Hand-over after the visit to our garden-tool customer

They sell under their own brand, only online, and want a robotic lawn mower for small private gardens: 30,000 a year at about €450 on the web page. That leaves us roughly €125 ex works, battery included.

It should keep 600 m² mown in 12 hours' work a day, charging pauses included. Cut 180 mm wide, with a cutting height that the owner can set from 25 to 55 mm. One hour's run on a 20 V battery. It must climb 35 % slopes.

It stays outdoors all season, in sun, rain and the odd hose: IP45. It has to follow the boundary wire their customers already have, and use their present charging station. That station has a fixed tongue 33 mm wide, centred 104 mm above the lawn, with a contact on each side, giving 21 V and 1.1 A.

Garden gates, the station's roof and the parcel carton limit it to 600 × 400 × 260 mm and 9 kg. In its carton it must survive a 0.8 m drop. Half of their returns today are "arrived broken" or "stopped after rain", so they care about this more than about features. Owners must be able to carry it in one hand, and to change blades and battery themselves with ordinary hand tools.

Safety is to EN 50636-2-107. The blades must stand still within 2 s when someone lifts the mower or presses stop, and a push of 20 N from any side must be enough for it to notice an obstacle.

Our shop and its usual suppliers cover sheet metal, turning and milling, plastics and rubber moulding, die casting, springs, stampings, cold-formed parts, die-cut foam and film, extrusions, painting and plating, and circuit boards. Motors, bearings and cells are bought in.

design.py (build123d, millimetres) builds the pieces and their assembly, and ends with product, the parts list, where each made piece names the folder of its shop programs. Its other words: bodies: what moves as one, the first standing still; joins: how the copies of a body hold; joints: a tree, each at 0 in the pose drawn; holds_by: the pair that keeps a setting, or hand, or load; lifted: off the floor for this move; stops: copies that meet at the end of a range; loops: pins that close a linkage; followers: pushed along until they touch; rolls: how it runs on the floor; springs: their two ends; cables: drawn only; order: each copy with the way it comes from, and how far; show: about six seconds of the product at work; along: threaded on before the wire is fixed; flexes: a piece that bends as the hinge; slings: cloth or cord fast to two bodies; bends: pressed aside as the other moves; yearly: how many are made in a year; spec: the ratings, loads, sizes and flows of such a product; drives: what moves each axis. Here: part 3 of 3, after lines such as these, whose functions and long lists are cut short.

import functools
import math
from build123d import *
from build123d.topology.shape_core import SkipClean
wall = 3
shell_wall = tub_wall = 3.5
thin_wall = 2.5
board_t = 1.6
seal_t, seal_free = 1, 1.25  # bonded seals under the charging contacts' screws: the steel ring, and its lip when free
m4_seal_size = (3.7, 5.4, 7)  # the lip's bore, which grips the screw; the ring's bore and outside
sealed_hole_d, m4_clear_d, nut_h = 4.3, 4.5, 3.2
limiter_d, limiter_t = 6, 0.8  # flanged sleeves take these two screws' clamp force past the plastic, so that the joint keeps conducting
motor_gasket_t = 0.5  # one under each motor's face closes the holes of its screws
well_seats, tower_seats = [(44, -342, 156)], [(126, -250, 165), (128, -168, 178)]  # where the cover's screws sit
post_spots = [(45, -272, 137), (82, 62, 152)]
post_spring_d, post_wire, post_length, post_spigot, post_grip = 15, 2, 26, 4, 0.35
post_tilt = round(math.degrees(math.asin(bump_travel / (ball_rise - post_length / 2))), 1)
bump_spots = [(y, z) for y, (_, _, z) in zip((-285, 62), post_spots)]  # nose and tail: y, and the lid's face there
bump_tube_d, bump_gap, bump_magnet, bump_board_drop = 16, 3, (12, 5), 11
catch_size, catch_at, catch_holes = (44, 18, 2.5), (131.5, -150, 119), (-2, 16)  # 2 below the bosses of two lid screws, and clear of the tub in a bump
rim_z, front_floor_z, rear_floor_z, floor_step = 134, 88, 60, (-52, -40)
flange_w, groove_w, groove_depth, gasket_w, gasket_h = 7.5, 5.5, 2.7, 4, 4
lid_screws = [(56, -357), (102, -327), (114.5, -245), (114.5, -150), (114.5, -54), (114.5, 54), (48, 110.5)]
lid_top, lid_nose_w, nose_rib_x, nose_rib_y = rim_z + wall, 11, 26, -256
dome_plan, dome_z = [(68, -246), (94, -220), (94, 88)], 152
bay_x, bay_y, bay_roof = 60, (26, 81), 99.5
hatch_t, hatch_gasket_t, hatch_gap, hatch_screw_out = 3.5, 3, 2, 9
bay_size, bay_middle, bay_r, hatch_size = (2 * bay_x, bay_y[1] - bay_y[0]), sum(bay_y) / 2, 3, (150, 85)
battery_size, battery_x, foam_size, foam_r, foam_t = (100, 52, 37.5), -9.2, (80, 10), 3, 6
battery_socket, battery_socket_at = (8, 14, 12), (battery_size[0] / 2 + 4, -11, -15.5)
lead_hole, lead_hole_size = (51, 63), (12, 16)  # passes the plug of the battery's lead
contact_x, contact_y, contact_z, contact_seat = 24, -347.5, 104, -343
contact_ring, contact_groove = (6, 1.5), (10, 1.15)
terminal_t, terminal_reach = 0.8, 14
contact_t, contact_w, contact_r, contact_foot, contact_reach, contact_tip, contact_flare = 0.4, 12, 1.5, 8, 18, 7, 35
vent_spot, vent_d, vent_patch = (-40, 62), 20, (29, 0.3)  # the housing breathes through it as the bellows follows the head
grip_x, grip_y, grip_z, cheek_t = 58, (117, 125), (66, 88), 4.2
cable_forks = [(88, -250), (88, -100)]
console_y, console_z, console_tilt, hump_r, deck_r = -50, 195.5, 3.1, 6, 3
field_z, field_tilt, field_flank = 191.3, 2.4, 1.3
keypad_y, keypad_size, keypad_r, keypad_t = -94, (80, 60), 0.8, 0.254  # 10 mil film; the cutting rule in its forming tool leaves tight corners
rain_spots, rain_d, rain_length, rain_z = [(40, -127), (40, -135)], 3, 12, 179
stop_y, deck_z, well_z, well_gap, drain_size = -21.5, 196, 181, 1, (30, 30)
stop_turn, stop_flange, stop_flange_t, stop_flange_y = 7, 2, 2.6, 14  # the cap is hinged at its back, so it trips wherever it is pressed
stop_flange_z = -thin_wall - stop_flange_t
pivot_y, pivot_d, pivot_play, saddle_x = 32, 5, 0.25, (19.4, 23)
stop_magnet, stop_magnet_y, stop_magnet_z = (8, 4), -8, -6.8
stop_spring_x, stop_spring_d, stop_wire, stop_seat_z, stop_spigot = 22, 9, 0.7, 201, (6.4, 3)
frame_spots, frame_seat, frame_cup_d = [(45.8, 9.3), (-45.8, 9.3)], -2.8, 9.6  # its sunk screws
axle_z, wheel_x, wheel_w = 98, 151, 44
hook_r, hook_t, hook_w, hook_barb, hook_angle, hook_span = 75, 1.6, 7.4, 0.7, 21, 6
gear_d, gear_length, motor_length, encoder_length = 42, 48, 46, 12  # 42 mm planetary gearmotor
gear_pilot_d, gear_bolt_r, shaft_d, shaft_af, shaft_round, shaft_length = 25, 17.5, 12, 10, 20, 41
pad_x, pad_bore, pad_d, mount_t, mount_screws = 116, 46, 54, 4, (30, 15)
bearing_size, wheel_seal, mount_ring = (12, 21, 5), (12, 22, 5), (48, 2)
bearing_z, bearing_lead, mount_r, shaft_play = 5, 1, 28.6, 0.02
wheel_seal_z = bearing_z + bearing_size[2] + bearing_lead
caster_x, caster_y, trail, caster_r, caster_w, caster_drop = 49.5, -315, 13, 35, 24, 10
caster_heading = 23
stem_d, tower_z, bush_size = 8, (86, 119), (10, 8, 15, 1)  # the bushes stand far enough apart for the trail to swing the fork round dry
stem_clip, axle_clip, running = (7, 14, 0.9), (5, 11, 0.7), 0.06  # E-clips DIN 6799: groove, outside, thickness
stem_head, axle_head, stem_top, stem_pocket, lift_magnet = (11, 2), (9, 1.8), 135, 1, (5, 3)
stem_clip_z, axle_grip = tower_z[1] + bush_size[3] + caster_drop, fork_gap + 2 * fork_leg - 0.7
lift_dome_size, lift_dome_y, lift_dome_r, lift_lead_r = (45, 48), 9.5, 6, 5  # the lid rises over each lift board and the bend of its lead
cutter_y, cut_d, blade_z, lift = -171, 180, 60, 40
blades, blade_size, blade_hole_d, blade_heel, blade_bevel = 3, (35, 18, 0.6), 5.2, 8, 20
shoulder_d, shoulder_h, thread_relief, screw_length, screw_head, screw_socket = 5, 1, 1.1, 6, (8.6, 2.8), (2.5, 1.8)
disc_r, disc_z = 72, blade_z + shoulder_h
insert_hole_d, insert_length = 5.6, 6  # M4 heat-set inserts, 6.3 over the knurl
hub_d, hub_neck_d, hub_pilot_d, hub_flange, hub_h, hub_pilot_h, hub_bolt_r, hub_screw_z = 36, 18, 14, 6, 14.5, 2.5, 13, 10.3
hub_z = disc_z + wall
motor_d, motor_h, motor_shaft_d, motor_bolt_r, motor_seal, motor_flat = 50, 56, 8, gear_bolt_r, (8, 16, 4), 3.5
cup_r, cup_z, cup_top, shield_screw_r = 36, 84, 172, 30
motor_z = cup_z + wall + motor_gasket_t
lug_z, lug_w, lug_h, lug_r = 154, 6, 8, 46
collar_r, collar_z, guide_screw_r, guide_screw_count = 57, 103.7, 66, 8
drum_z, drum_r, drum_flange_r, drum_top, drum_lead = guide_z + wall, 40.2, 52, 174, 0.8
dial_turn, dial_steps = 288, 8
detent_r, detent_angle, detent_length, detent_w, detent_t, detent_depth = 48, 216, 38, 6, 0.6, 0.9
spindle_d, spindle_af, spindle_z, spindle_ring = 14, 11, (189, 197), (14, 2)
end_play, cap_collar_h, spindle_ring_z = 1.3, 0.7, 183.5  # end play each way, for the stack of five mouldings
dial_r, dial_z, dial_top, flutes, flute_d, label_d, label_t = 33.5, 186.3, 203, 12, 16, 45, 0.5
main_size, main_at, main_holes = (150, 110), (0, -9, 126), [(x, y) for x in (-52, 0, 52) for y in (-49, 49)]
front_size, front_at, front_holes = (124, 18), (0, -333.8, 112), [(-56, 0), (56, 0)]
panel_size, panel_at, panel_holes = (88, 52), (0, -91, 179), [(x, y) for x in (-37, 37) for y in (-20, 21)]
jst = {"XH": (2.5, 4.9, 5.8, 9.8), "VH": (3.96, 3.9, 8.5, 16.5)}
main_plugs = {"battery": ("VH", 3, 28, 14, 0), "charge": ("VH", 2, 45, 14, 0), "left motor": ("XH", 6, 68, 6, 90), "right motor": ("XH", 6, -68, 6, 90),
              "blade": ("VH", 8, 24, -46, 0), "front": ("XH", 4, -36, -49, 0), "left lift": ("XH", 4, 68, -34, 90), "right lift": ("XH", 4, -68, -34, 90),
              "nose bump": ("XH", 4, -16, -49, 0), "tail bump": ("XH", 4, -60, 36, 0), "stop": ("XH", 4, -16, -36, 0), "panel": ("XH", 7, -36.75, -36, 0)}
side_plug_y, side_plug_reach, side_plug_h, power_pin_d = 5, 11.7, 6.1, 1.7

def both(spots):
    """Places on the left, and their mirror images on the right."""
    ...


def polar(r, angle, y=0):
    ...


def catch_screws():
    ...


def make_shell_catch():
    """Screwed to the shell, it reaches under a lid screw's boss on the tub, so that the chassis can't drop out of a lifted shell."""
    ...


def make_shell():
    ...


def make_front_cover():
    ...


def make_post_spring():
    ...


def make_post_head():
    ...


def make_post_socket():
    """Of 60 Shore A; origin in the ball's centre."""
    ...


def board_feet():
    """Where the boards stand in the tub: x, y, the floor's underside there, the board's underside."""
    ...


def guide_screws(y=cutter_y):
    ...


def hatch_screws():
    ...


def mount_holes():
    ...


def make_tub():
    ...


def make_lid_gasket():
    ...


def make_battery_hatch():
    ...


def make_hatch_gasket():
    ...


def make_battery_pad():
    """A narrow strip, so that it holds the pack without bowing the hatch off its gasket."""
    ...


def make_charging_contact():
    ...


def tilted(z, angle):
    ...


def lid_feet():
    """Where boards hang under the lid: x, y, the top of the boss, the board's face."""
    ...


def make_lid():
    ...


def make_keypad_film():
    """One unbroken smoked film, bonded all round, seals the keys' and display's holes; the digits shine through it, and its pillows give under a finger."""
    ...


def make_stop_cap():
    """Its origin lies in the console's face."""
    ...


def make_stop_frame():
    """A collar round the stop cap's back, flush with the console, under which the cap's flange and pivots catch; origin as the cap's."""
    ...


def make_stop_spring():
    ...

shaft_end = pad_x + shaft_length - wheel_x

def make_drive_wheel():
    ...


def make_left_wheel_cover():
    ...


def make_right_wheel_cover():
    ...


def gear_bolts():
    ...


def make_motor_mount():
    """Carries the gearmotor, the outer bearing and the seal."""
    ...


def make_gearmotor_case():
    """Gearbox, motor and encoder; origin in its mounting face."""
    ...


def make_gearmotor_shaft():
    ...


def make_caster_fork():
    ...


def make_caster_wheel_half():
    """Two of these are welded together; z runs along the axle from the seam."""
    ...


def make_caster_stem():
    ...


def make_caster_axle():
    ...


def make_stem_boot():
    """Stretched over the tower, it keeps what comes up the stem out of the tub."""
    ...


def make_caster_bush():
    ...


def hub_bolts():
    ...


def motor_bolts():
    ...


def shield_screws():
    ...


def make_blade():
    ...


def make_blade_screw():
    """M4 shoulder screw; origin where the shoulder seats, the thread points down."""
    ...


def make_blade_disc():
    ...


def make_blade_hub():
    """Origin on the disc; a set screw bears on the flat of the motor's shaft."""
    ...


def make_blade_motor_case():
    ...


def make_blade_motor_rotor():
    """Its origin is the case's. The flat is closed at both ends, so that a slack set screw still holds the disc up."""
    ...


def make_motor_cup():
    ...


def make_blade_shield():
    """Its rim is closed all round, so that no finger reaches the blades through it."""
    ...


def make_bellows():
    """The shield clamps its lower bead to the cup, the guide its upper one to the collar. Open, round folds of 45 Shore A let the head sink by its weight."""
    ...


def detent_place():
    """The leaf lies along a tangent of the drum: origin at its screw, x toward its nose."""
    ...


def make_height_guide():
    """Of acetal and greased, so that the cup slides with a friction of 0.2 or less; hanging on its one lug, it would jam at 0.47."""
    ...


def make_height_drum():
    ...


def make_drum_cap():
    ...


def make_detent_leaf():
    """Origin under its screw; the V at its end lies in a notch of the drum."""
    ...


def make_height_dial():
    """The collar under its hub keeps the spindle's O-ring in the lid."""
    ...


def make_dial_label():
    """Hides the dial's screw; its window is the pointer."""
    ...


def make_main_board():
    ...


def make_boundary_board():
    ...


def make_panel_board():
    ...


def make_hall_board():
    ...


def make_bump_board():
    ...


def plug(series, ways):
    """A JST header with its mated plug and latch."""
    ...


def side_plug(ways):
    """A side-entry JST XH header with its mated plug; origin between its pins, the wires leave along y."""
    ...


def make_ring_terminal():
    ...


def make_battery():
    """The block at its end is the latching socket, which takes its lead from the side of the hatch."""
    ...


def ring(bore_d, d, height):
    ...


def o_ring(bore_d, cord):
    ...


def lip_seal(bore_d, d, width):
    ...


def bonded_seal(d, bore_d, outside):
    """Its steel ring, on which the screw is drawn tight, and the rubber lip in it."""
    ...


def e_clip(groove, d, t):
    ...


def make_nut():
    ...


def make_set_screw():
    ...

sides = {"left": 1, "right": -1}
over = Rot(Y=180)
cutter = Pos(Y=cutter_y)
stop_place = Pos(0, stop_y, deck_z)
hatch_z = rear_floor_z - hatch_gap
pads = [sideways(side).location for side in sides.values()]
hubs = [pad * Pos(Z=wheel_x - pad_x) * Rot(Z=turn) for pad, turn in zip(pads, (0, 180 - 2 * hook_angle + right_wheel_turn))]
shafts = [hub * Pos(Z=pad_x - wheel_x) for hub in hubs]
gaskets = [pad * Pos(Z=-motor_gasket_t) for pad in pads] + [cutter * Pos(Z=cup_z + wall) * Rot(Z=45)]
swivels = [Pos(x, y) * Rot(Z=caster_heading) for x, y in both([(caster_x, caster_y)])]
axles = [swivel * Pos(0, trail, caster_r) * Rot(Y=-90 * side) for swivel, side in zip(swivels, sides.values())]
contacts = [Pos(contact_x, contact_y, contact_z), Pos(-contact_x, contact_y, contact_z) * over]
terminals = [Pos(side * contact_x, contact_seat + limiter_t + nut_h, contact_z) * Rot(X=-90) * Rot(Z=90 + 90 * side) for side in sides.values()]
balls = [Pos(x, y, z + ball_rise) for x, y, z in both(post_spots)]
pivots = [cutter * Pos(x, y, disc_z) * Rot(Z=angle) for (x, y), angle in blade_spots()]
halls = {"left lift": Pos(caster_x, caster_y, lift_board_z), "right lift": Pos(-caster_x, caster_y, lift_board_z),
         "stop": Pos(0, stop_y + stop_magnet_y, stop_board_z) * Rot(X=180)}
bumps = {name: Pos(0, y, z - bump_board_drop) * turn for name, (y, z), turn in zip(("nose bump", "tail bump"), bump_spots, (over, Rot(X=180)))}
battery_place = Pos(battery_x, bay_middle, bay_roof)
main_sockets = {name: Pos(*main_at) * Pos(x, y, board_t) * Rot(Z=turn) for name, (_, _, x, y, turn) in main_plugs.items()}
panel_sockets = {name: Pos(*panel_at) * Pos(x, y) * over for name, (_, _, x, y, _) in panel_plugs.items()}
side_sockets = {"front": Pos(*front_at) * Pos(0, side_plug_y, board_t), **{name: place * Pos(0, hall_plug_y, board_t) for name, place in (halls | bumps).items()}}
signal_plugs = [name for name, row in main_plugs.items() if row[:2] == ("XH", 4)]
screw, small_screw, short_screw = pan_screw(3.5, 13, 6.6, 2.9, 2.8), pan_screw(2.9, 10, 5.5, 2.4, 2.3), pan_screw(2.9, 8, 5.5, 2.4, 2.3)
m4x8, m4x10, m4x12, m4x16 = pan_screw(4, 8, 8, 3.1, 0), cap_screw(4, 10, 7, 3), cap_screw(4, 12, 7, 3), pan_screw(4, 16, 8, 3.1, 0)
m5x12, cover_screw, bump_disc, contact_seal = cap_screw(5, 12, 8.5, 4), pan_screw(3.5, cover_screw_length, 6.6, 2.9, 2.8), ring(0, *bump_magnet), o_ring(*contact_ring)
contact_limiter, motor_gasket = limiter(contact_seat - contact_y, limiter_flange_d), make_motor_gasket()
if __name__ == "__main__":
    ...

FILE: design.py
    post_spring, post_head, post_socket, contact, terminal, nut = make_post_spring(), make_post_head(), make_post_socket(), make_charging_contact(), make_ring_terminal(), make_nut()
    mount, gear_case, gear_shaft, wheel = make_motor_mount(), make_gearmotor_case(), make_gearmotor_shaft(), make_drive_wheel()
    outer_ring, inner_ring = ring(14.9, *bearing_size[1:]), ring(bearing_size[0], 14.9, bearing_size[2])
    shaft_seal, mount_seal, washer = lip_seal(*wheel_seal), o_ring(*mount_ring), ring(5.3, 15, 1.2)
    (m4_ring, m4_lip), boot = bonded_seal(*m4_seal_size), make_stem_boot()
    fork, stem, bush, axle, wheel_half = make_caster_fork(), make_caster_stem(), make_caster_bush(), make_caster_axle(), make_caster_wheel_half()
    large_clip, small_clip, stem_magnet = e_clip(*stem_clip), e_clip(*axle_clip), ring(0, *lift_magnet)
    blade, blade_screw, insert = make_blade(), make_blade_screw(), Part() + Pos(Z=-insert_length) * ring(4, insert_hole_d, insert_length)
    stop_spring, electrode, hall_board, bump_board = make_stop_spring(), ring(0, rain_d, rain_length), make_hall_board(), make_bump_board()
    four_way, six_way, seven_way, side_entry = plug("XH", 4), plug("XH", 6), plug("XH", 7), side_plug(4)
    shell_catch = make_shell_catch()
    assembly = Compound(children=[
        Location() * make_tub(),  # Tub-1
        Location() * make_lid(),  # Lid-1
        Pos(Z=rim_z - groove_depth) * make_lid_gasket(),  # Lid gasket-1
        *[Pos(x, y, lid_top) * screw for x, y in both(lid_screws)],  # Lid screw
        Pos(*vent_spot, dome_z) * ring(0, *vent_patch),  # Vent membrane-1
        battery_place * make_battery(),  # Battery-1
        Pos(battery_x, bay_middle, hatch_z) * make_battery_pad(),  # Battery pad-1
        Pos(0, bay_middle, hatch_z) * make_hatch_gasket(),  # Hatch gasket-1
        Pos(Z=hatch_z) * make_battery_hatch(),  # Battery hatch-1
        *[Pos(x, y, hatch_z - hatch_t) * over * screw for x, y in hatch_screws()],  # Hatch screw
        *[place * contact for place in contacts],  # Charging contact
        *[place * Pos(Y=-contact_t - seal_t) * Rot(X=90) * m4x16 for place in contacts],  # Contact screw
        *[place * Pos(Y=-contact_t) * Rot(X=90) * m4_ring for place in contacts],  # Contact seal ring
        *[place * Pos(Y=-contact_t) * Rot(X=90) * m4_lip for place in contacts],  # Contact seal lip
        *[place * Pos(Y=contact_groove[1] / 2) * Rot(X=90) * contact_seal for place in contacts],  # Contact O-ring
        *[place * Pos(Z=-limiter_t - nut_h) * contact_limiter for place in terminals],  # Contact limiter
        *[place * Pos(Z=-nut_h) * nut for place in terminals],  # Contact nut
        *[place * terminal for place in terminals],  # Ring terminal
        *[place * Pos(Z=terminal_t) * nut for place in terminals],  # Terminal nut
        Location() * make_shell(),  # Shell-1
        Location() * make_front_cover(),  # Front cover-1
        *[Pos(x, y, z - thin_wall) * over * cover_screw for x, y, z in both(well_seats + tower_seats)],  # Cover screw
        *[Pos(side * catch_at[0], catch_at[1], catch_at[2] - catch_size[2]) * Rot(Z=90 - 90 * side) * shell_catch for side in sides.values()],  # Shell catch
        *[Pos(x, y, catch_at[2] - catch_size[2]) * over * screw for x, y in catch_screws()],  # Catch screw
        *[Pos(0, y, z + bump_gap) * bump_disc for y, z in bump_spots],  # Bump magnet
        *[Pos(*spot) * post_spring for spot in both(post_spots)],  # Post spring
        *[place * post_head for place in balls],  # Post head
        *[place * post_socket for place in balls],  # Post socket
        *[pad * mount for pad in pads],  # Motor mount
        *[pad * Pos(Z=0.78) * mount_seal for pad in pads],  # Mount O-ring
        *[pad * Pos(x, y, mount_t) * screw for pad in pads for x, y in mount_holes()],  # Mount screw
        *[pad * Pos(Z=-motor_gasket_t) * gear_case for pad in pads],  # Gearmotor
        *[place * gear_shaft for place in shafts],  # Gearmotor shaft
        *[place * motor_gasket for place in gaskets],  # Motor gasket
        *[pad * Pos(x, y, mount_t) * m4x12 for pad in pads for x, y in gear_bolts()],  # Gearmotor screw
        *[pad * Pos(Z=bearing_z) * outer_ring for pad in pads],  # Bearing outer ring
        *[pad * Pos(Z=bearing_z) * inner_ring for pad in pads],  # Bearing inner ring
        *[pad * Pos(Z=wheel_seal_z) * shaft_seal for pad in pads],  # Wheel shaft seal
        *[hub * wheel for hub in hubs],  # Drive wheel
        *[hub * Pos(Z=shaft_end + wall) * washer for hub in hubs],  # Wheel washer
        *[hub * Pos(Z=shaft_end + wall + 1.2) * m5x12 for hub in hubs],  # Wheel screw
        hubs[0] * make_left_wheel_cover(),  # Left wheel cover-1
        hubs[1] * Rot(Z=2 * hook_angle) * make_right_wheel_cover(),  # Right wheel cover-1
        *[swivel * Pos(Z=tower_z[0]) * over * bush for swivel in swivels],  # Lower caster bush
        *[swivel * Pos(Z=tower_z[1]) * bush for swivel in swivels],  # Upper caster bush
        *[swivel * boot for swivel in swivels],  # Stem boot
        *[swivel * fork for swivel in swivels],  # Caster fork
        *[swivel * stem for swivel in swivels],  # Caster stem
        *[swivel * Pos(Z=stem_clip_z) * Rot(Z=90 - caster_heading) * large_clip for swivel in swivels],  # Stem clip
        *[swivel * Pos(Z=stem_top - stem_pocket) * stem_magnet for swivel in swivels],  # Lift magnet
        *[place * Pos(Z=-axle_grip / 2) * axle for place in axles],  # Caster axle
        *[place * Pos(Z=axle_grip / 2) * small_clip for place in axles],  # Axle clip
        *[place * turn * wheel_half for place in axles for turn in (Rot(), over)],  # Caster wheel half
        cutter * make_bellows(),  # Bellows-1
        cutter * make_height_guide(),  # Height guide-1
        *[Pos(x, y, drum_z) * screw for x, y in guide_screws()],  # Guide screw
        cutter * make_height_drum(),  # Height drum-1
        cutter * detent_place() * make_detent_leaf(),  # Detent leaf-1
        cutter * detent_place() * Pos(Z=detent_t) * small_screw,  # Detent screw-1
        cutter * make_drum_cap(),  # Drum cap-1
        cutter * Pos(Z=spindle_ring_z + spindle_ring[1] / 2) * o_ring(*spindle_ring),  # Spindle O-ring-1
        cutter * make_height_dial(),  # Height dial-1
        cutter * Pos(Z=spindle_z[1] + 2) * small_screw,  # Dial screw-1
        cutter * Pos(Z=dial_top - label_t) * make_dial_label(),  # Dial label-1
        cutter * make_motor_cup(),  # Motor cup-1
        cutter * Pos(Z=cup_z + wall - 2) * over * lip_seal(*motor_seal),  # Blade shaft seal-1
        cutter * Pos(Z=motor_z) * make_blade_motor_case(),  # Blade motor-1
        cutter * Pos(Z=motor_z) * make_blade_motor_rotor(),  # Blade motor rotor-1
        *[cutter * Pos(x, y, cup_z) * over * m4x10 for x, y in motor_bolts()],  # Blade motor screw
        cutter * make_blade_shield(),  # Blade shield-1
        *[cutter * Pos(x, y, cup_z - wall) * over * small_screw for x, y in shield_screws()],  # Shield screw
        cutter * Pos(Z=hub_z) * make_blade_hub(),  # Blade hub-1
        cutter * Pos(motor_flat + 5, 0, hub_z + hub_screw_z) * Rot(Y=90) * make_set_screw(),  # Hub set screw-1
        cutter * make_blade_disc(),  # Blade disc-1
        *[cutter * Pos(x, y, disc_z) * over * m4x8 for x, y in hub_bolts()],  # Disc screw
        *[pivot * over * insert for pivot in pivots],  # Blade insert
        *[pivot * Pos(Z=-shoulder_h) * blade for pivot in pivots],  # Blade
        *[pivot * over * blade_screw for pivot in pivots],  # Blade screw
        stop_place * make_stop_cap(),  # Stop cap-1
        stop_place * Pos(0, stop_magnet_y, stop_magnet_z) * ring(0, *stop_magnet),  # Stop magnet-1
        *[Pos(x, stop_y, well_z) * stop_spring for x in (stop_spring_x, -stop_spring_x)],  # Stop spring
        stop_place * make_stop_frame(),  # Stop frame-1
        *[stop_place * Pos(x, y, frame_seat) * small_screw for x, y in frame_spots],  # Frame screw
        tilted(field_z, field_tilt).location * Pos(Y=keypad_y - console_y) * make_keypad_film(),  # Keypad film-1
        *[Pos(x, y, rain_z) * electrode for x, y in rain_spots],  # Rain electrode
        Pos(*main_at) * make_main_board(),  # Main board-1
        Pos(*front_at) * make_boundary_board(),  # Boundary board-1
        Pos(*panel_at) * make_panel_board(),  # Panel board-1
        *[place * hall_board for place in halls.values()],  # Hall board
        *[place * bump_board for place in bumps.values()],  # Bump board
        *[Pos(x, y, top + board_t) * small_screw for x, y, _, top in board_feet()],  # Tub board screw
        *[Pos(x, y, face - board_t) * over * short_screw for x, y, _, face in lid_feet()],  # Lid board screw
        main_sockets["battery"] * plug("VH", 3),  # Battery plug-1
        main_sockets["charge"] * plug("VH", 2),  # Charge plug-1
        main_sockets["blade"] * plug("VH", 8),  # Blade motor plug-1
        *[place * six_way for place in (main_sockets["left motor"], main_sockets["right motor"])],  # Six-way plug
        *[place * seven_way for place in (main_sockets["panel"], panel_sockets["panel"])],  # Seven-way plug
        *[main_sockets[name] * four_way for name in signal_plugs],  # Four-way plug
        panel_sockets["rain"] * plug("XH", 2),  # Rain plug-1
        *[place * side_entry for place in side_sockets.values()],  # Sensor plug
    ])


# ---------------------------------------------------------------- Product
def copies(name, *numbers):
    return [f"{name}-{n}" for n in numbers]


def every(name, count):
    return copies(name, *range(1, count + 1))


def one(*names):
    return [f"{name}-1" for name in names]


def seals(name, *numbers):
    return copies(name + " seal ring", *numbers) + copies(name + " seal lip", *numbers)


def stainless(bought, *names):
    return {name: {"bought": bought, "material": "stainless steel 304", "finish": "stainless steel"} for name in names}


def made(material, finish, *names, **more):
    return {name: {"folder": name.lower().replace(" ", "_"), "material": material, "finish": finish, **more} for name in names}


def tapped(d, pitch, start, end):
    return {"male": False, "d": d, "pitch": pitch, "from": list(start), "to": list(end)}


def at(place, *point):
    return [round(v, 2) for v in (place * Pos(*point)).position]


def put(names, way, travel):
    return {"put": names, "from": list(way), "travel": travel}


def group(name, first, *steps):
    return {"group": name, "steps": [{"put": first}, *steps]}


def cable(d, finish, *points):
    """Each point: place and heading, and the body if it is not the chassis."""
    return {"d": d, "finish": finish, "through": [[(*point[2:], "chassis")[0], list(point[0]), list(point[1])] for point in points]}


up, down, ahead, astern = (0, 0, 1), (0, 0, -1), (0, -1, 0), (0, 1, 0)
caster_axis = [*(round(v, 6) for v in polar(1, caster_heading)), 0]
dark, grey, black = "#41414b plastic", "#87878d plastic", "#222227 plastic"
gearmotor = "42 mm DC gear motor 18 V 12 W, 139:1, 30 rpm, 2 N m, with two-channel Hall encoder"
blade_motor = "brushless motor 18 V 50 W, 2800 rpm, 50 mm, with Hall sensors and two ball bearings"


def plug_top(name):
    return at(main_sockets[name], 0, 0, jst[main_plugs[name][0]][3]), down


def sensor_end(name, heading=astern):
    return at(side_sockets[name], 0, side_plug_reach, side_plug_h / 2), heading


def pairs(d, *points):
    """A lead of two twisted pairs, supply and signals, side by side."""
    return [cable(d, colour, *[((x + shift, y + shift / 2, z), heading) for (x, y, z), heading in points])
            for shift, colour in ((d * 0.6, "red rubber"), (-d * 0.6, "grey rubber"))]


def forks(side, z, shift=0):
    return [((side * (x + shift), y, z), astern) for x, y in cable_forks]


def drive_steps(n, side):
    """The bearing is pressed into the bare mount, on an anvil; the gearmotor's shaft then slides through it, and the seal follows."""
    out, name, hand = (side, 0, 0), f"drive {n}", range(4 * n - 3, 4 * n + 1)
    return [group(name, copies("Motor mount", n), put(copies("Bearing outer ring", n) + copies("Bearing inner ring", n), out, 20),
                  put(copies("Motor gasket", n), (-side, 0, 0), 10), put(copies("Gearmotor", n) + copies("Gearmotor shaft", n), (-side, 0, 0), 50),
                  put(copies("Gearmotor screw", *hand), out, 50), put(copies("Wheel shaft seal", n), out, 35),
                  put(copies("Mount O-ring", n), (-side, 0, 0), 115)),
            put(["@" + name], out, 115), put(copies("Mount screw", *hand), out, 20)]


def caster_steps(n, side):
    name, tyre, out = f"caster {n}", f"caster wheel {n}", [side * v for v in caster_axis]
    return [group(tyre, copies("Caster wheel half", 2 * n - 1), put(copies("Caster wheel half", 2 * n), out, 15)),
            group(name, copies("Caster fork", n), put(copies("Caster stem", n), down, 100), put(copies("Lift magnet", n), up, 10), put(["@" + tyre], down, 50),
                  put(copies("Caster axle", n), out, 45), put(copies("Axle clip", n), (0, 0, -side), 15)),
            put(["@" + name], down, 60), put(copies("Stem clip", n), ahead, 12), put(copies("Stem boot", n), up, 45)]


def wheel_steps(n, side, cover):
    return [put(names, (side, 0, 0), 40) for names in (copies("Drive wheel", n), copies("Wheel washer", n), copies("Wheel screw", n), one(cover))]


product = {
    "name": "Robotic lawn mower, 20 V, 180 mm cut, for 600 m2",
    "yearly": 30000,
    "pieces": {
        **made("ASA", dark, "Shell", "Lid", "Stop frame", "Battery hatch"),
        **made("ASA", grey, "Front cover"),
        **made("ASA", "#58585d plastic", "Left wheel cover", "Right wheel cover", "Height dial"),
        **made("ASA", "#c0201a plastic", "Stop cap"),
        **made("PP-GF30", black, "Tub", "Motor cup", "Blade shield"),
        **made("PP-GF30", "#34343c plastic", "Drive wheel", "Caster wheel half"),
        **made("PA6-GF30", black, "Motor mount", "Caster fork", "Blade disc", "Height drum"),
        **made("acetal (POM)", "white plastic", "Post head", "Height guide", "Drum cap"),
        **made("PET", black, "Dial label"),
        **made("PET", "#34323a plastic", "Keypad film", flexible=True),
        **made("rubber EPDM", "black rubber", "Post socket", "Stem boot", "Bellows"),
        **made("rubber NBR", "black rubber", "Motor gasket"),
        **made("foam", "black rubber", "Lid gasket", "Hatch gasket", "Battery pad"),  # the gaskets of closed-cell EPDM, squeezed by a third
        **made("phosphor bronze", "nickel", "Charging contact", flexible=True),
        **made("stainless spring steel 301", "stainless steel", "Detent leaf", flexible=True),
        **made("stainless steel 304", "stainless steel", "Post spring", "Stop spring", "Caster stem", "Caster axle", "Shell catch"),
        **made("stainless steel 420", "stainless steel", "Blade"),
        **made("bolt steel 23MnB4", "zinc steel", "Blade screw", threads=[{**tapped(4, 0.7, (0, 0, -thread_relief), (0, 0, -screw_length)), "male": True}]),
        **made("aluminium 6061-T6", "aluminium", "Blade hub", threads=[*[tapped(4, 0.7, (x, y, 0), (x, y, hub_flange)) for x, y in hub_bolts()],
                                                                       tapped(4, 0.7, (hub_neck_d / 2, 0, hub_screw_z), (motor_shaft_d / 2, 0, hub_screw_z))]),
        **made("FR4", "green plastic", "Main board", "Boundary board", "Panel board", "Hall board", "Bump board"),
        **stainless("TAPPING 3.5x13", "Lid screw", "Hatch screw", "Mount screw", "Guide screw", "Catch screw"), **stainless("TAPPING 3.5x10", "Cover screw"),
        **stainless("TAPPING 2.9x10", "Detent screw", "Dial screw", "Shield screw", "Frame screw", "Tub board screw"),
        **stainless("TAPPING 2.9x8", "Lid board screw"),
        **stainless("ISO7045 M4x16", "Contact screw"), **stainless("ISO4032 M4", "Contact nut", "Terminal nut"),
        # These screws turn or shake: like the blade screws, they have a nylon locking patch to DIN 267-28, which their names leave out
        **stainless("ISO4762 M4x12", "Gearmotor screw"), **stainless("ISO4762 M4x10", "Blade motor screw"), **stainless("ISO4762 M5x12", "Wheel screw"),
        **stainless("ISO7045 M4x8", "Disc screw"), **stainless("ISO4026 M4x5", "Hub set screw"),
        **stainless("large washer DIN 9021 5.3 x 15 x 1.2", "Wheel washer"), **stainless("DIN6799 7", "Stem clip"), **stainless("DIN6799 5", "Axle clip"),
        **stainless("ISO2338 3x12", "Rain electrode"),
        "Blade insert": {"bought": "knurled heat-set insert M4, 6 long, 6.3 over the knurl, for a 5.6 hole", "material": "brass C360", "finish": "brass",
                         "threads": [tapped(4, 0.7, (0, 0, 0), (0, 0, -insert_length))]},
        "Contact limiter": {"bought": f"flanged knurled compression limiter 4.3 x 6 x {contact_seat - contact_y}", "material": "brass C360", "finish": "nickel"},
        "Bearing outer ring": {"bought": "BEARING 6801"}, "Bearing inner ring": {"bought": "BEARING 6801"}, "Mount O-ring": {"bought": "ORING 48x2"},
        "Spindle O-ring": {"bought": "ORING 14x2"}, "Contact O-ring": {"bought": "ORING 6x1.5"},
        "Bump magnet": {"bought": "MAGNET 12x5"}, "Stop magnet": {"bought": "MAGNET 8x4"}, "Lift magnet": {"bought": "MAGNET 5x3"},
        "Wheel shaft seal": {"bought": "radial shaft seal 12 x 22 x 5", "material": "rubber NBR", "finish": "black rubber"},
        "Blade shaft seal": {"bought": "radial shaft seal 8 x 16 x 4", "material": "rubber NBR", "finish": "black rubber"},
        **{name + " caster bush": {"bought": "flanged plastic plain bearing 8 x 10 x 9", "material": "acetal (POM)", "finish": "grey plastic"}
           for name in ("Lower", "Upper")},
        **{f"Contact seal {part}": {"bought": "bonded seal M4", "material": material, "finish": finish}
           for part, material, finish in (("ring", "stainless steel 304", "stainless steel"), ("lip", "rubber NBR", "black rubber"))},
        "Vent membrane": {"bought": f"self-adhesive vent patch {vent_patch[0]} mm, {vent_d} mm membrane on a polyester carrier, 10 l/min at 70 mbar", "material": "PET",
                          "finish": "white plastic"},
        "Ring terminal": {"bought": "crimp ring terminal M4, 1 mm2", "material": "copper", "finish": "tin"},
        "Gearmotor": {"bought": gearmotor, "material": "steel", "finish": "zinc steel", "grams": 520,
                      "threads": [tapped(4, 0.7, (x, y, 0), (x, y, -9)) for x, y in gear_bolts()]},
        "Gearmotor shaft": {"bought": gearmotor, "material": "steel", "finish": "steel", "grams": 45,
                            "threads": [tapped(5, 0.8, (0, 0, shaft_length), (0, 0, shaft_length - 12))]},
        "Blade motor": {"bought": blade_motor, "material": "steel", "finish": "blackened steel", "grams": 400,
                        "threads": [tapped(4, 0.7, (x, y, 0), (x, y, 8)) for x, y in motor_bolts()]},
        "Blade motor rotor": {"bought": blade_motor, "material": "steel", "finish": "steel", "grams": 30},
        "Battery": {"bought": "lithium-ion pack 5S1P 18650, 18 V (20 V max) 2.5 Ah, with protection board and thermistor", "material": "PVC",
                    "finish": "blue plastic", "grams": 380},
        **{name: {"bought": f"JST {kind} header and plug", "material": "PA6", "finish": "white plastic"} for name, kind in (
            ("Battery plug", "VH 3-way 10 A"), ("Charge plug", "VH 2-way 10 A"), ("Blade motor plug", "VH 8-way 10 A"), ("Six-way plug", "XH 6-way 3 A"),
            ("Seven-way plug", "XH 7-way 3 A"), ("Four-way plug", "XH 4-way 3 A"), ("Rain plug", "XH 2-way 3 A"),
            ("Sensor plug", "XH 4-way side-entry 3 A"))}},
    "bodies": {
        "chassis": one("Tub", "Lid"),
        "shell": one("Shell", "Front cover") + every("Bump magnet", 2) + every("Cover screw", 6) + every("Post socket", 4)
        + every("Shell catch", 2) + every("Catch screw", 4),
        **{f"post {n}": copies("Post head", n) for n in range(1, 5)},
        **{f"{hand} wheel": [f"{name}-{n}" for name in ("Drive wheel", "Gearmotor shaft", "Bearing inner ring", "Wheel washer",
                                                        "Wheel screw")] + one(f"{hand.title()} wheel cover") for n, hand in enumerate(sides, 1)},
        **{f"{hand} caster": [f"{name}-{n}" for name in ("Caster fork", "Caster stem", "Stem clip", "Lift magnet", "Caster axle", "Axle clip")]
           for n, hand in enumerate(sides, 1)},
        **{f"{hand} caster wheel": copies("Caster wheel half", 2 * n - 1, 2 * n) for n, hand in enumerate(sides, 1)},
        "dial": one("Height drum", "Drum cap", "Height dial", "Dial screw", "Dial label"),
        "cutting head": one("Motor cup", "Blade shaft seal", "Blade motor", "Blade shield") + copies("Motor gasket", 3) + every("Blade motor screw", 4)
        + every("Shield screw", 4),
        "disc": one("Blade motor rotor", "Blade hub", "Hub set screw",
                    "Blade disc") + every("Disc screw", 3) + every("Blade insert", blades) + every("Blade screw", blades),
        **{f"blade {n}": copies("Blade", n) for n in range(1, blades + 1)},
        "stop button": one("Stop cap", "Stop magnet")},
    "joins": [
        ["Vent membrane-1", "Lid-1", "glue"], ["Keypad film-1", "Lid-1", "glue"], ["Dial label-1", "Height dial-1", "glue"],
        ["Battery pad-1", "Battery hatch-1", "glue"],
        *[[name, "Shell-1", "glue"] for name in every("Bump magnet", 2)], ["Stop magnet-1", "Stop cap-1", "glue"], ["Blade shaft seal-1", "Motor cup-1", "press"],
        *[[name, "Lid-1", "glue"] for name in every("Rain electrode", 2)],
        ["Drum cap-1", "Height drum-1", "press"],  # the tenons carry the torque by their form, and the lid keeps the cap on
        *[[name, "Blade disc-1", "press"] for name in every("Blade insert", blades)],  # set hot; the knurl that melts in is left out
        # The limiters are set hot as well, so that the melt closes round their knurl and seals them
        *[[name, "Tub-1", "press"] for name in every("Contact limiter", 2)],
        # The springs are screwed onto their spigots, where the wire beds in as a thread
        *[join for n in range(1, 5) for join in ([f"Post socket-{n}", "Shell-1", "press"], [f"Post spring-{n}", f"Post head-{n}", "press"],
                                                 [f"Post spring-{n}", "Lid-1", "press"])],
        ["Left wheel cover-1", "Drive wheel-1", "snap"], ["Right wheel cover-1", "Drive wheel-2", "snap"],
        *[[f"{a}-{n}", f"{b}-{n}", how] for n in (1, 2) for a, b, how in (
            ("Bearing outer ring", "Motor mount", "press"), ("Wheel shaft seal", "Motor mount", "press"),
            ("Caster stem", "Caster fork", "press"), ("Lift magnet", "Caster stem", "glue"), ("Stem clip", "Caster stem", "snap"),
            ("Axle clip", "Caster axle", "snap"))],
        *[[f"Bearing inner ring-{n}", f"Gearmotor shaft-{n}", "glue"] for n in (1, 2)],  # a sliding fit, set with medium-strength anaerobic retaining compound
        *[[name, "Tub-1", "press"] for name in every("Lower caster bush", 2) + every("Upper caster bush", 2)],  # fork and clip drive them onto their flanges
        *[[name, "Tub-1", "press"] for name in every("Stem boot", 2)],  # stretched on, and kept there by the board above
        *[[*copies("Caster wheel half", n, n + 1), "weld"] for n in (1, 3)],  # ultrasonic; the ridge that melts is left out
        # Only a plug's header is soldered; the mated pair is one piece here
        *[[name, "Main board-1", "solder"] for name in one("Battery plug", "Charge plug",
                                                           "Blade motor plug", "Seven-way plug") + every("Six-way plug", 2) + every("Four-way plug", 6)],
        ["Seven-way plug-2", "Panel board-1", "solder"], ["Rain plug-1", "Panel board-1", "solder"],
        *[[name, host, "solder"] for name, host in zip(every("Sensor plug", 6), one("Boundary board") + every("Hall board", 3) + every("Bump board", 2))]],

    "joints": [
        *[{"name": f"{hand} wheel", "type": "hinge", "on": "chassis", "moves": f"{hand} wheel", "at": [side * wheel_x, 0, axle_z], "axis": [1, 0, 0]}
          for hand, side in sides.items()],
        *[{"name": f"{hand} caster", "type": "turn-slide", "on": "chassis", "moves": f"{hand} caster", "at": [side * caster_x, caster_y, tower_z[0]],
           "axis": [0, 0, 1], "range": [-caster_drop, 0], "lifted": True}
          for hand, side in sides.items()],
        *[{"name": f"{hand} caster wheel", "type": "hinge", "on": f"{hand} caster", "moves": f"{hand} caster wheel", "at": at(place, 0, 0, 0),
           "axis": caster_axis} for hand, place in zip(sides, axles)],
        {"name": "dial", "type": "hinge", "on": "chassis", "moves": "dial", "at": [0, cutter_y, drum_z], "axis": [0, 0, 1], "range": [-dial_turn, 0],
         "holds_by": ["Detent leaf-1", "Height drum-1"]},
        {"name": "cutting height", "type": "slide", "on": "chassis", "moves": "cutting head", "at": [0, cutter_y, lug_z], "axis": [0, 0, 1],
         "range": [-lift, drum_top - cup_top]},
        {"name": "blade disc", "type": "hinge", "on": "cutting head", "moves": "disc", "at": [0, cutter_y, hub_z], "axis": [0, 0, 1]},
        *[{"name": f"blade {n}", "type": "hinge", "on": "disc", "moves": f"blade {n}", "at": at(pivot, 0, 0, 0), "axis": [0, 0, 1]}
          for n, pivot in enumerate(pivots, 1)],
        # The shell floats on four ball heads, whose springs bend alike in a bump (16 N at 4 mm). It gives as far sideways; here only fore and aft
        *[{"name": f"post {n}", "type": "hinge", "on": "chassis", "moves": f"post {n}", "at": [x, y, z + post_length / 2], "axis": [-1, 0, 0],
           "range": [-post_tilt, post_tilt], "flexes": f"Post spring-{n}"}
          for n, (x, y, z) in enumerate(both(post_spots), 1)],
        {"name": "shell", "type": "hinge", "on": "post 1", "moves": "shell", "at": at(balls[0], 0, 0, 0), "axis": [1, 0, 0], "range": [-post_tilt, post_tilt]},
        {"name": "stop", "type": "hinge", "on": "chassis", "moves": "stop button", "at": at(stop_place, 0, pivot_y, stop_flange_z), "axis": [1, 0, 0],
         "range": [0, stop_turn]}],
    "loops": [{"between": [f"post {n}", "shell"], "type": "ball", "at": at(ball, 0, 0, 0), "axis": [0, 0, 1]} for n, ball in enumerate(balls[1:], 2)],
    "stops": [
        *[{"joint": "dial", "at": end, "between": ["Height drum-1", "Height guide-1"]} for end in (-dial_turn, 0)],
        {"joint": "cutting height", "at": drum_top - cup_top, "between": ["Motor cup-1", "Drum cap-1"]},
        *[{"joint": "post 1", "at": end, "between": ["Shell-1", "Lid-1"]} for end in (-post_tilt, post_tilt)],
        {"joint": "stop", "at": 0, "between": ["Stop cap-1", "Stop frame-1"]}, {"joint": "stop", "at": stop_turn, "between": ["Stop cap-1", "Lid-1"]},
        *[{"joint": f"{hand} caster.slide", "at": end, "between": [f"{a}-{n}", f"{b} caster bush-{n}"]} for n, hand in enumerate(sides, 1)
          for end, a, b in ((0, "Caster fork", "Lower"), (-caster_drop, "Stem clip", "Upper"))]],
    "followers": [{"joint": "cutting height", "between": ["Motor cup-1", "Height drum-1"], "toward": -1}],
    "bends": [["Detent leaf-1", "Height drum-1"]],
    "slings": [["Bellows-1", "chassis", "cutting head"]],  # a rubber bellows that unfolds and is never drawn taut
    "springs": [
        *[{"copy": f"Post spring-{n}", "from": ["chassis", [x, y, z]], "to": [f"post {n}", [x, y, z + post_length]]}
          for n, (x, y, z) in enumerate(both(post_spots), 1)],
        *[{"copy": f"Stop spring-{n}", "from": ["chassis", [x, stop_y, well_z]], "to": ["stop button", [x, stop_y, stop_seat_z]]}
          for n, x in enumerate((stop_spring_x, -stop_spring_x), 1)]],
    # A slope of 35 % asks 1.6 N m of each wheel, and 1.8 to gain full speed on it in half a second.
    "drives": [
        *[{"joint": f"{hand} wheel", "by": copies("Gearmotor", n) + copies("Gearmotor shaft", n), "rated": 2, "peak": 4.5, "speed": 180}
          for n, hand in enumerate(sides, 1)],
        {"joint": "blade disc", "by": one("Blade motor", "Blade motor rotor"), "rated": 0.17, "peak": 0.4, "speed": 2800 * 6}],
    "rolls": {"along": [0, -1, 0], "wheels": [*[[f"{hand} wheel", f"Drive wheel-{n}"] for n, hand in enumerate(sides, 1)],
                                               *[[f"{hand} caster wheel", *copies("Caster wheel half", 2 * n - 1, 2 * n)] for n, hand in enumerate(sides, 1)]]},
    # Rails: VBAT, 18 V (15 to 21) from the pack through a 10 A fuse, 5.2 A at rated load and 11 A for a moment with all three drives at their limits;
    #   VM, VBAT behind the cut-off switch: the stop button's second Hall channel opens it by logic alone, and it stays open until the keys restart the mower;
    #   LOGIC, 0.3 A, through diodes from the dock or from the main switch, which the power key closes and the controller holds: off, the pack feeds nothing,
    #   and the controller starts no motor without the PIN; +3V3, 1 A, and +12V for the gate drivers, 10 mA, from LOGIC;
    #   charge input, 21 V 1.1 A from the dock through a diode, a switch and a shunt; the controller reads its voltage and current, and runs with the pack flat.
    # Wheel motors (0.9 A, limited to 1.9 A): a DRV8871 each on VM; encoders on +3V3 to the controller; six-way motor leads.
    # Blade motor (3.3 A, limited to 7 A in each PWM period by a shunt and comparator): three MOSFET half bridges (60 V, 35 A) with gate drivers on VM, which
    #   also brake it with VM cut; Hall sensors on +3V3; eight-way lead with a loop for the head's travel.
    # Lift (2) and stop: Hall boards on +3V3, four-way leads. One channel gives the field, the other switches at 8 mT; every magnet turns the same pole to its
    #   board, and no field at rest is a fault. Stop: 6 mT up, switching at half its stroke, 14 pressed. Lift: 27 on the lawn, 3 dropped.
    # Bump (nose and tail): a three-axis Hall sensor under each magnet, on +3V3 and I2C, four-way leads. The field leans by 5 degrees for each mm that the
    #   shell shifts, toward any side, and not when it bounces; 3 mm is a bump, and no field means that the shell is off.
    # Boundary coils: amplifier on +3V3, four-way lead. Keys, display and rain electrodes: panel board on +3V3, seven-way lead, which fits no motor's socket;
    #   the electrodes' wires end in push-on sockets. The leads of the lid's boards have a loop by which it lifts 85, and the battery's one by which
    #   the pack comes 100 out of its bay. Tilt sensor, radio and buzzer are on the main board.
    "cables": [
        cable(3.5, "black rubber", (at(battery_place * Pos(*battery_socket_at), 0, 0, -battery_socket[2] / 2), down), ((48, bay_middle, 66.5), (0.3, 1, 0)),
              ((*lead_hole, 78), up), ((*lead_hole, bay_roof + 2), up), ((36, 80, 116), (-1, 0.3, 0)), ((2, 84, 114), (-1, 0, 0)), ((-12, 70, 114), ahead),
              ((4, 55, 118), (1, 0, 0)), ((34, 56, 126), (1, 0, 0.7)), ((46, 40, 143), (0, -1, 0.4)), ((31, 17, 156), (-0.3, -1, 0)), plug_top("battery")),
        *[cable(1.8, colour, (at(place, terminal_reach, 0, 1.7), (-side, 0, 0)), ((2 * side, -332, contact_z), astern),
                ((30, -292 + 2 * side, contact_z), (1, 0.3, 0)), *forks(1, 102, -2 * side),
                ((84, -55, 128), (0, 0.6, 1)), ((70, -22 + 2 * side, 144), (-1, 0.6, 0.2)), ((47 + 2 * side, -2, 153), (-0.4, 1, 0)),
                (at(main_sockets["charge"], 2 * side, 0, jst["VH"][3]), down))
          for place, side, colour in zip(terminals, sides.values(), ("red rubber", "black rubber"))],
        *[cable(3, "black rubber", ((side * (pad_x - gear_length - motor_length - encoder_length / 2), 2 - gear_d / 2, axle_z), ahead),
                ((side * 40, -34, axle_z + 8), (side, 0, 0.2)),
                ((side * 76, -26, 114), (side, 0.4, 0.5)), ((side * 86, -12, 136), (0, 0.3, 1)), ((side * 77, -5, 147), (-side, 0.2, 0)),
                plug_top(f"{hand} motor")) for hand, side in sides.items()],
        cable(5, "black rubber", ((0, cutter_y + 8, motor_z + motor_h), up, "cutting head"),
              ((0, cutter_y + cup_r - 4, cup_top - 5), astern, "cutting head"),
              ((0, cutter_y + lug_r + 1, cup_top - 5), astern, "cutting head"), ((6, -95, 150), (0.2, 1, 0)), ((20, -72, 162), (0.3, 1, 0)), plug_top("blade")),
        *pairs(2, sensor_end("front"), ((-34, -280, 110), (-1, 0.5, 0)), *forks(-1, 102), ((-66, -82, 122), (0.7, 0.2, 1)),
               ((-45, -66, 147), (1, 0.8, 0)), plug_top("front")),
        *[strand for hand, side in sides.items()
          for strand in pairs(1.6, sensor_end(f"{hand} lift"),
                              (at(side_sockets[f"{hand} lift"], 0, side_plug_reach + lift_lead_r, side_plug_h / 2 - lift_lead_r), down),
                              *forks(side, 108), ((side * 86, -60, 132), (0, 0.7, 1)),
                              ((side * 75, -46, 144), (-side, 0.5, 0)), plug_top(f"{hand} lift"))],
        *pairs(1.6, sensor_end("nose bump"), ((-50, -250, 118), (-1, 0, 0)), ((-84, -235, 114), (-0.2, 1, 0)), forks(-1, 112)[1], ((-50, -86, 128), (1, 0.2, 0.5)),
               ((-20, -66, 145), (0.4, 1, 0)), plug_top("nose bump")),
        *pairs(1.6, sensor_end("tail bump", ahead), ((-14, 26, 146), (-1, 0, 0.6)), ((-36, 50, 143), astern), ((-52, 78, 140), (-1, 0, 0)), ((-70, 56, 142), ahead),
               ((-64, 35, 145), (0.5, -1, 0)), plug_top("tail bump")),
        *pairs(1.6, sensor_end("stop", ahead), ((-13, -62, 167), (-1, 0, -0.3)), ((-27, -34, 163), astern), ((-15, 6, 158), (1, 0, 0)), ((-4, -18, 156), ahead),
               ((-13, -41, 149), (-0.3, -0.4, -1)), plug_top("stop")),
        *pairs(1.6, (at(panel_sockets["panel"], 0, 0, jst["XH"][3]), down), ((-34, -78, 156), (-0.8, 1, 0)), ((-58, -36, 158), astern),
               ((-48, 6, 158), (1, 0, 0)), ((-38, -22, 156), ahead), plug_top("panel")),
        *[cable(1.2, "blue rubber", ((x, y, rain_z), down), ((x - 2, y + 12, 172), (0, 1, -0.3)), ((28 + 2 * k, -100, 163), (-0.4, 1, 0)),
                (at(panel_sockets["rain"], 1.25 - 2.5 * k, 0, jst["XH"][3]), up))
          for k, (x, y) in enumerate(rain_spots)]],
    "order": [
        {"put": one("Tub")}, put(every("Lower caster bush", 2), down, 15), put(every("Upper caster bush", 2), up, 45),
        put(every("Contact limiter", 2), astern, 12), put(every("Contact O-ring", 2), ahead, 35), put(every("Charging contact", 2), ahead, 35),
        put(seals("Contact", 1, 2), ahead, 35), put(every("Contact screw", 2), ahead, 55),
        *[put(every(name, 2), astern, 15) for name in ("Contact nut", "Ring terminal", "Terminal nut")],
        *caster_steps(1, 1), *caster_steps(2, -1), *drive_steps(1, 1), *drive_steps(2, -1),
        put(one("Bellows"), up, 60), put(one("Height guide"), up, 60), put(every("Guide screw", guide_screw_count), up, 40), put(one("Height drum"), up, 70),
        put(one("Detent leaf"), up, 70), put(one("Detent screw"), up, 70),
        group("head", one("Motor cup"), put(one("Blade shaft seal"), up, 95), put(copies("Motor gasket", 3), up, 95),
              put(one("Blade motor", "Blade motor rotor"), up, 115),
              put(every("Blade motor screw", 4), down, 35), put(one("Blade hub"), down, 25), put(one("Hub set screw"), (1, 0, 0), 15)),
        put(["@head"], up, 120), put(one("Drum cap"), up, 10), put(one("Blade shield"), down, 55), put(every("Shield screw", 4), down, 40),
        group("disc", one("Blade disc"), put(every("Blade insert", blades), down, 10), put(every("Blade", blades), down, 10),
              put(every("Blade screw", blades), down, 15)),
        put(["@disc"], down, 40), put(every("Disc screw", 3), down, 15),
        group("main board", one("Main board"), put(one("Battery plug", "Charge plug",
                                                       "Blade motor plug", "Seven-way plug") + every("Six-way plug", 2) + every("Four-way plug", 6), up, 10)),
        group("boundary board", one("Boundary board"), put(one("Sensor plug"), up, 10)),
        *[group(name + " board", [host], put(copies("Sensor plug", n), up if "lift" in name else down, 10))
          for n, (name, host) in enumerate(zip(halls | bumps, every("Hall board", 3) + every("Bump board", 2)), 2)],
        group("panel board", one("Panel board"), put(["Seven-way plug-2", "Rain plug-1"], down, 10)),
        *[put([f"@{name} board"], up, 60) for name in ("main", "boundary", "left lift", "right lift")],
        put(every("Tub board screw", len(board_feet())), up, 30),
        group("stop cap", one("Stop cap"), put(one("Stop magnet"), down, 10)),
        group("lid", one("Lid"), put(every("Rain electrode", 2), up, 20), put(one("Vent membrane", "Keypad film", "Spindle O-ring"), up, 20),
              put(every("Stop spring", 2), up, 30), put(["@stop cap"], up, 30),
              put(one("Stop frame"), up, 45), put(every("Frame screw", 2), up, 20),
              *[put([f"@{name} board"], down, 60) for name in ("panel", "stop", *bumps)], put(every("Lid board screw", len(lid_feet())), down, 60),
              put(every("Post spring", 4), up, 10), put(every("Post head", 4), up, 10)),
        put(one("Lid gasket"), up, 70), put(["@lid"], up, 85), put(every("Lid screw", 2 * len(lid_screws)), up, 20), put(one("Height dial"), up, 20),
        put(one("Dial screw"), up, 20), put(one("Dial label"), up, 10),
        put(one("Battery"), down, 45), group("hatch", one("Battery hatch"), put(one("Battery pad", "Hatch gasket"), up, 10)), put(["@hatch"], down, 15),
        put(every("Hatch screw", len(hatch_screws())), down, 20),
        *wheel_steps(1, 1, "Left wheel cover"), *wheel_steps(2, -1, "Right wheel cover"),
        group("shell", one("Shell"), put(every("Post socket", 4) + every("Bump magnet", 2), down, 20), put(one("Front cover"), up, 120),
              put(every("Cover screw", 6), down, 50)),
        put(["@shell"], up, 200), put(every("Shell catch", 2), down, 85), put(every("Catch screw", 4), down, 100)],
    "show": [
        {"move": {"dial": -dial_turn * 5 / dial_steps}, "seconds": 1.2},
        {"move": {"roll": 60, "blade disc": 360, **{f"{hand} caster.turn": -caster_heading for hand in sides}}, "seconds": 0.3},
        {"move": {"roll": 600, "blade disc": 2160}, "seconds": 1.8, "steady": True},
        {"move": {"post 1": post_tilt, "blade disc": 2520}, "seconds": 0.3},
        {"move": {"roll": 300, "post 1": 0, "blade disc": 3960, **{f"{hand} caster.turn": 180 - caster_heading for hand in sides}}, "seconds": 1.5},
        {"move": {"stop": stop_turn, "blade disc": 4320}, "seconds": 0.5}, {"move": {"stop": 0}, "seconds": 0.5}],
    "spec": {"size": [360, 530, 228], "grams": 7800, "volts": 18, "watts": 45, "ip": 45, "run_hours": 1,
             "loads": [{"on": "Tub-1", "newtons": 150, "way": list(astern), "at": [0, grip_y[1] - tub_wall, sum(grip_z) / 2]}]},
}
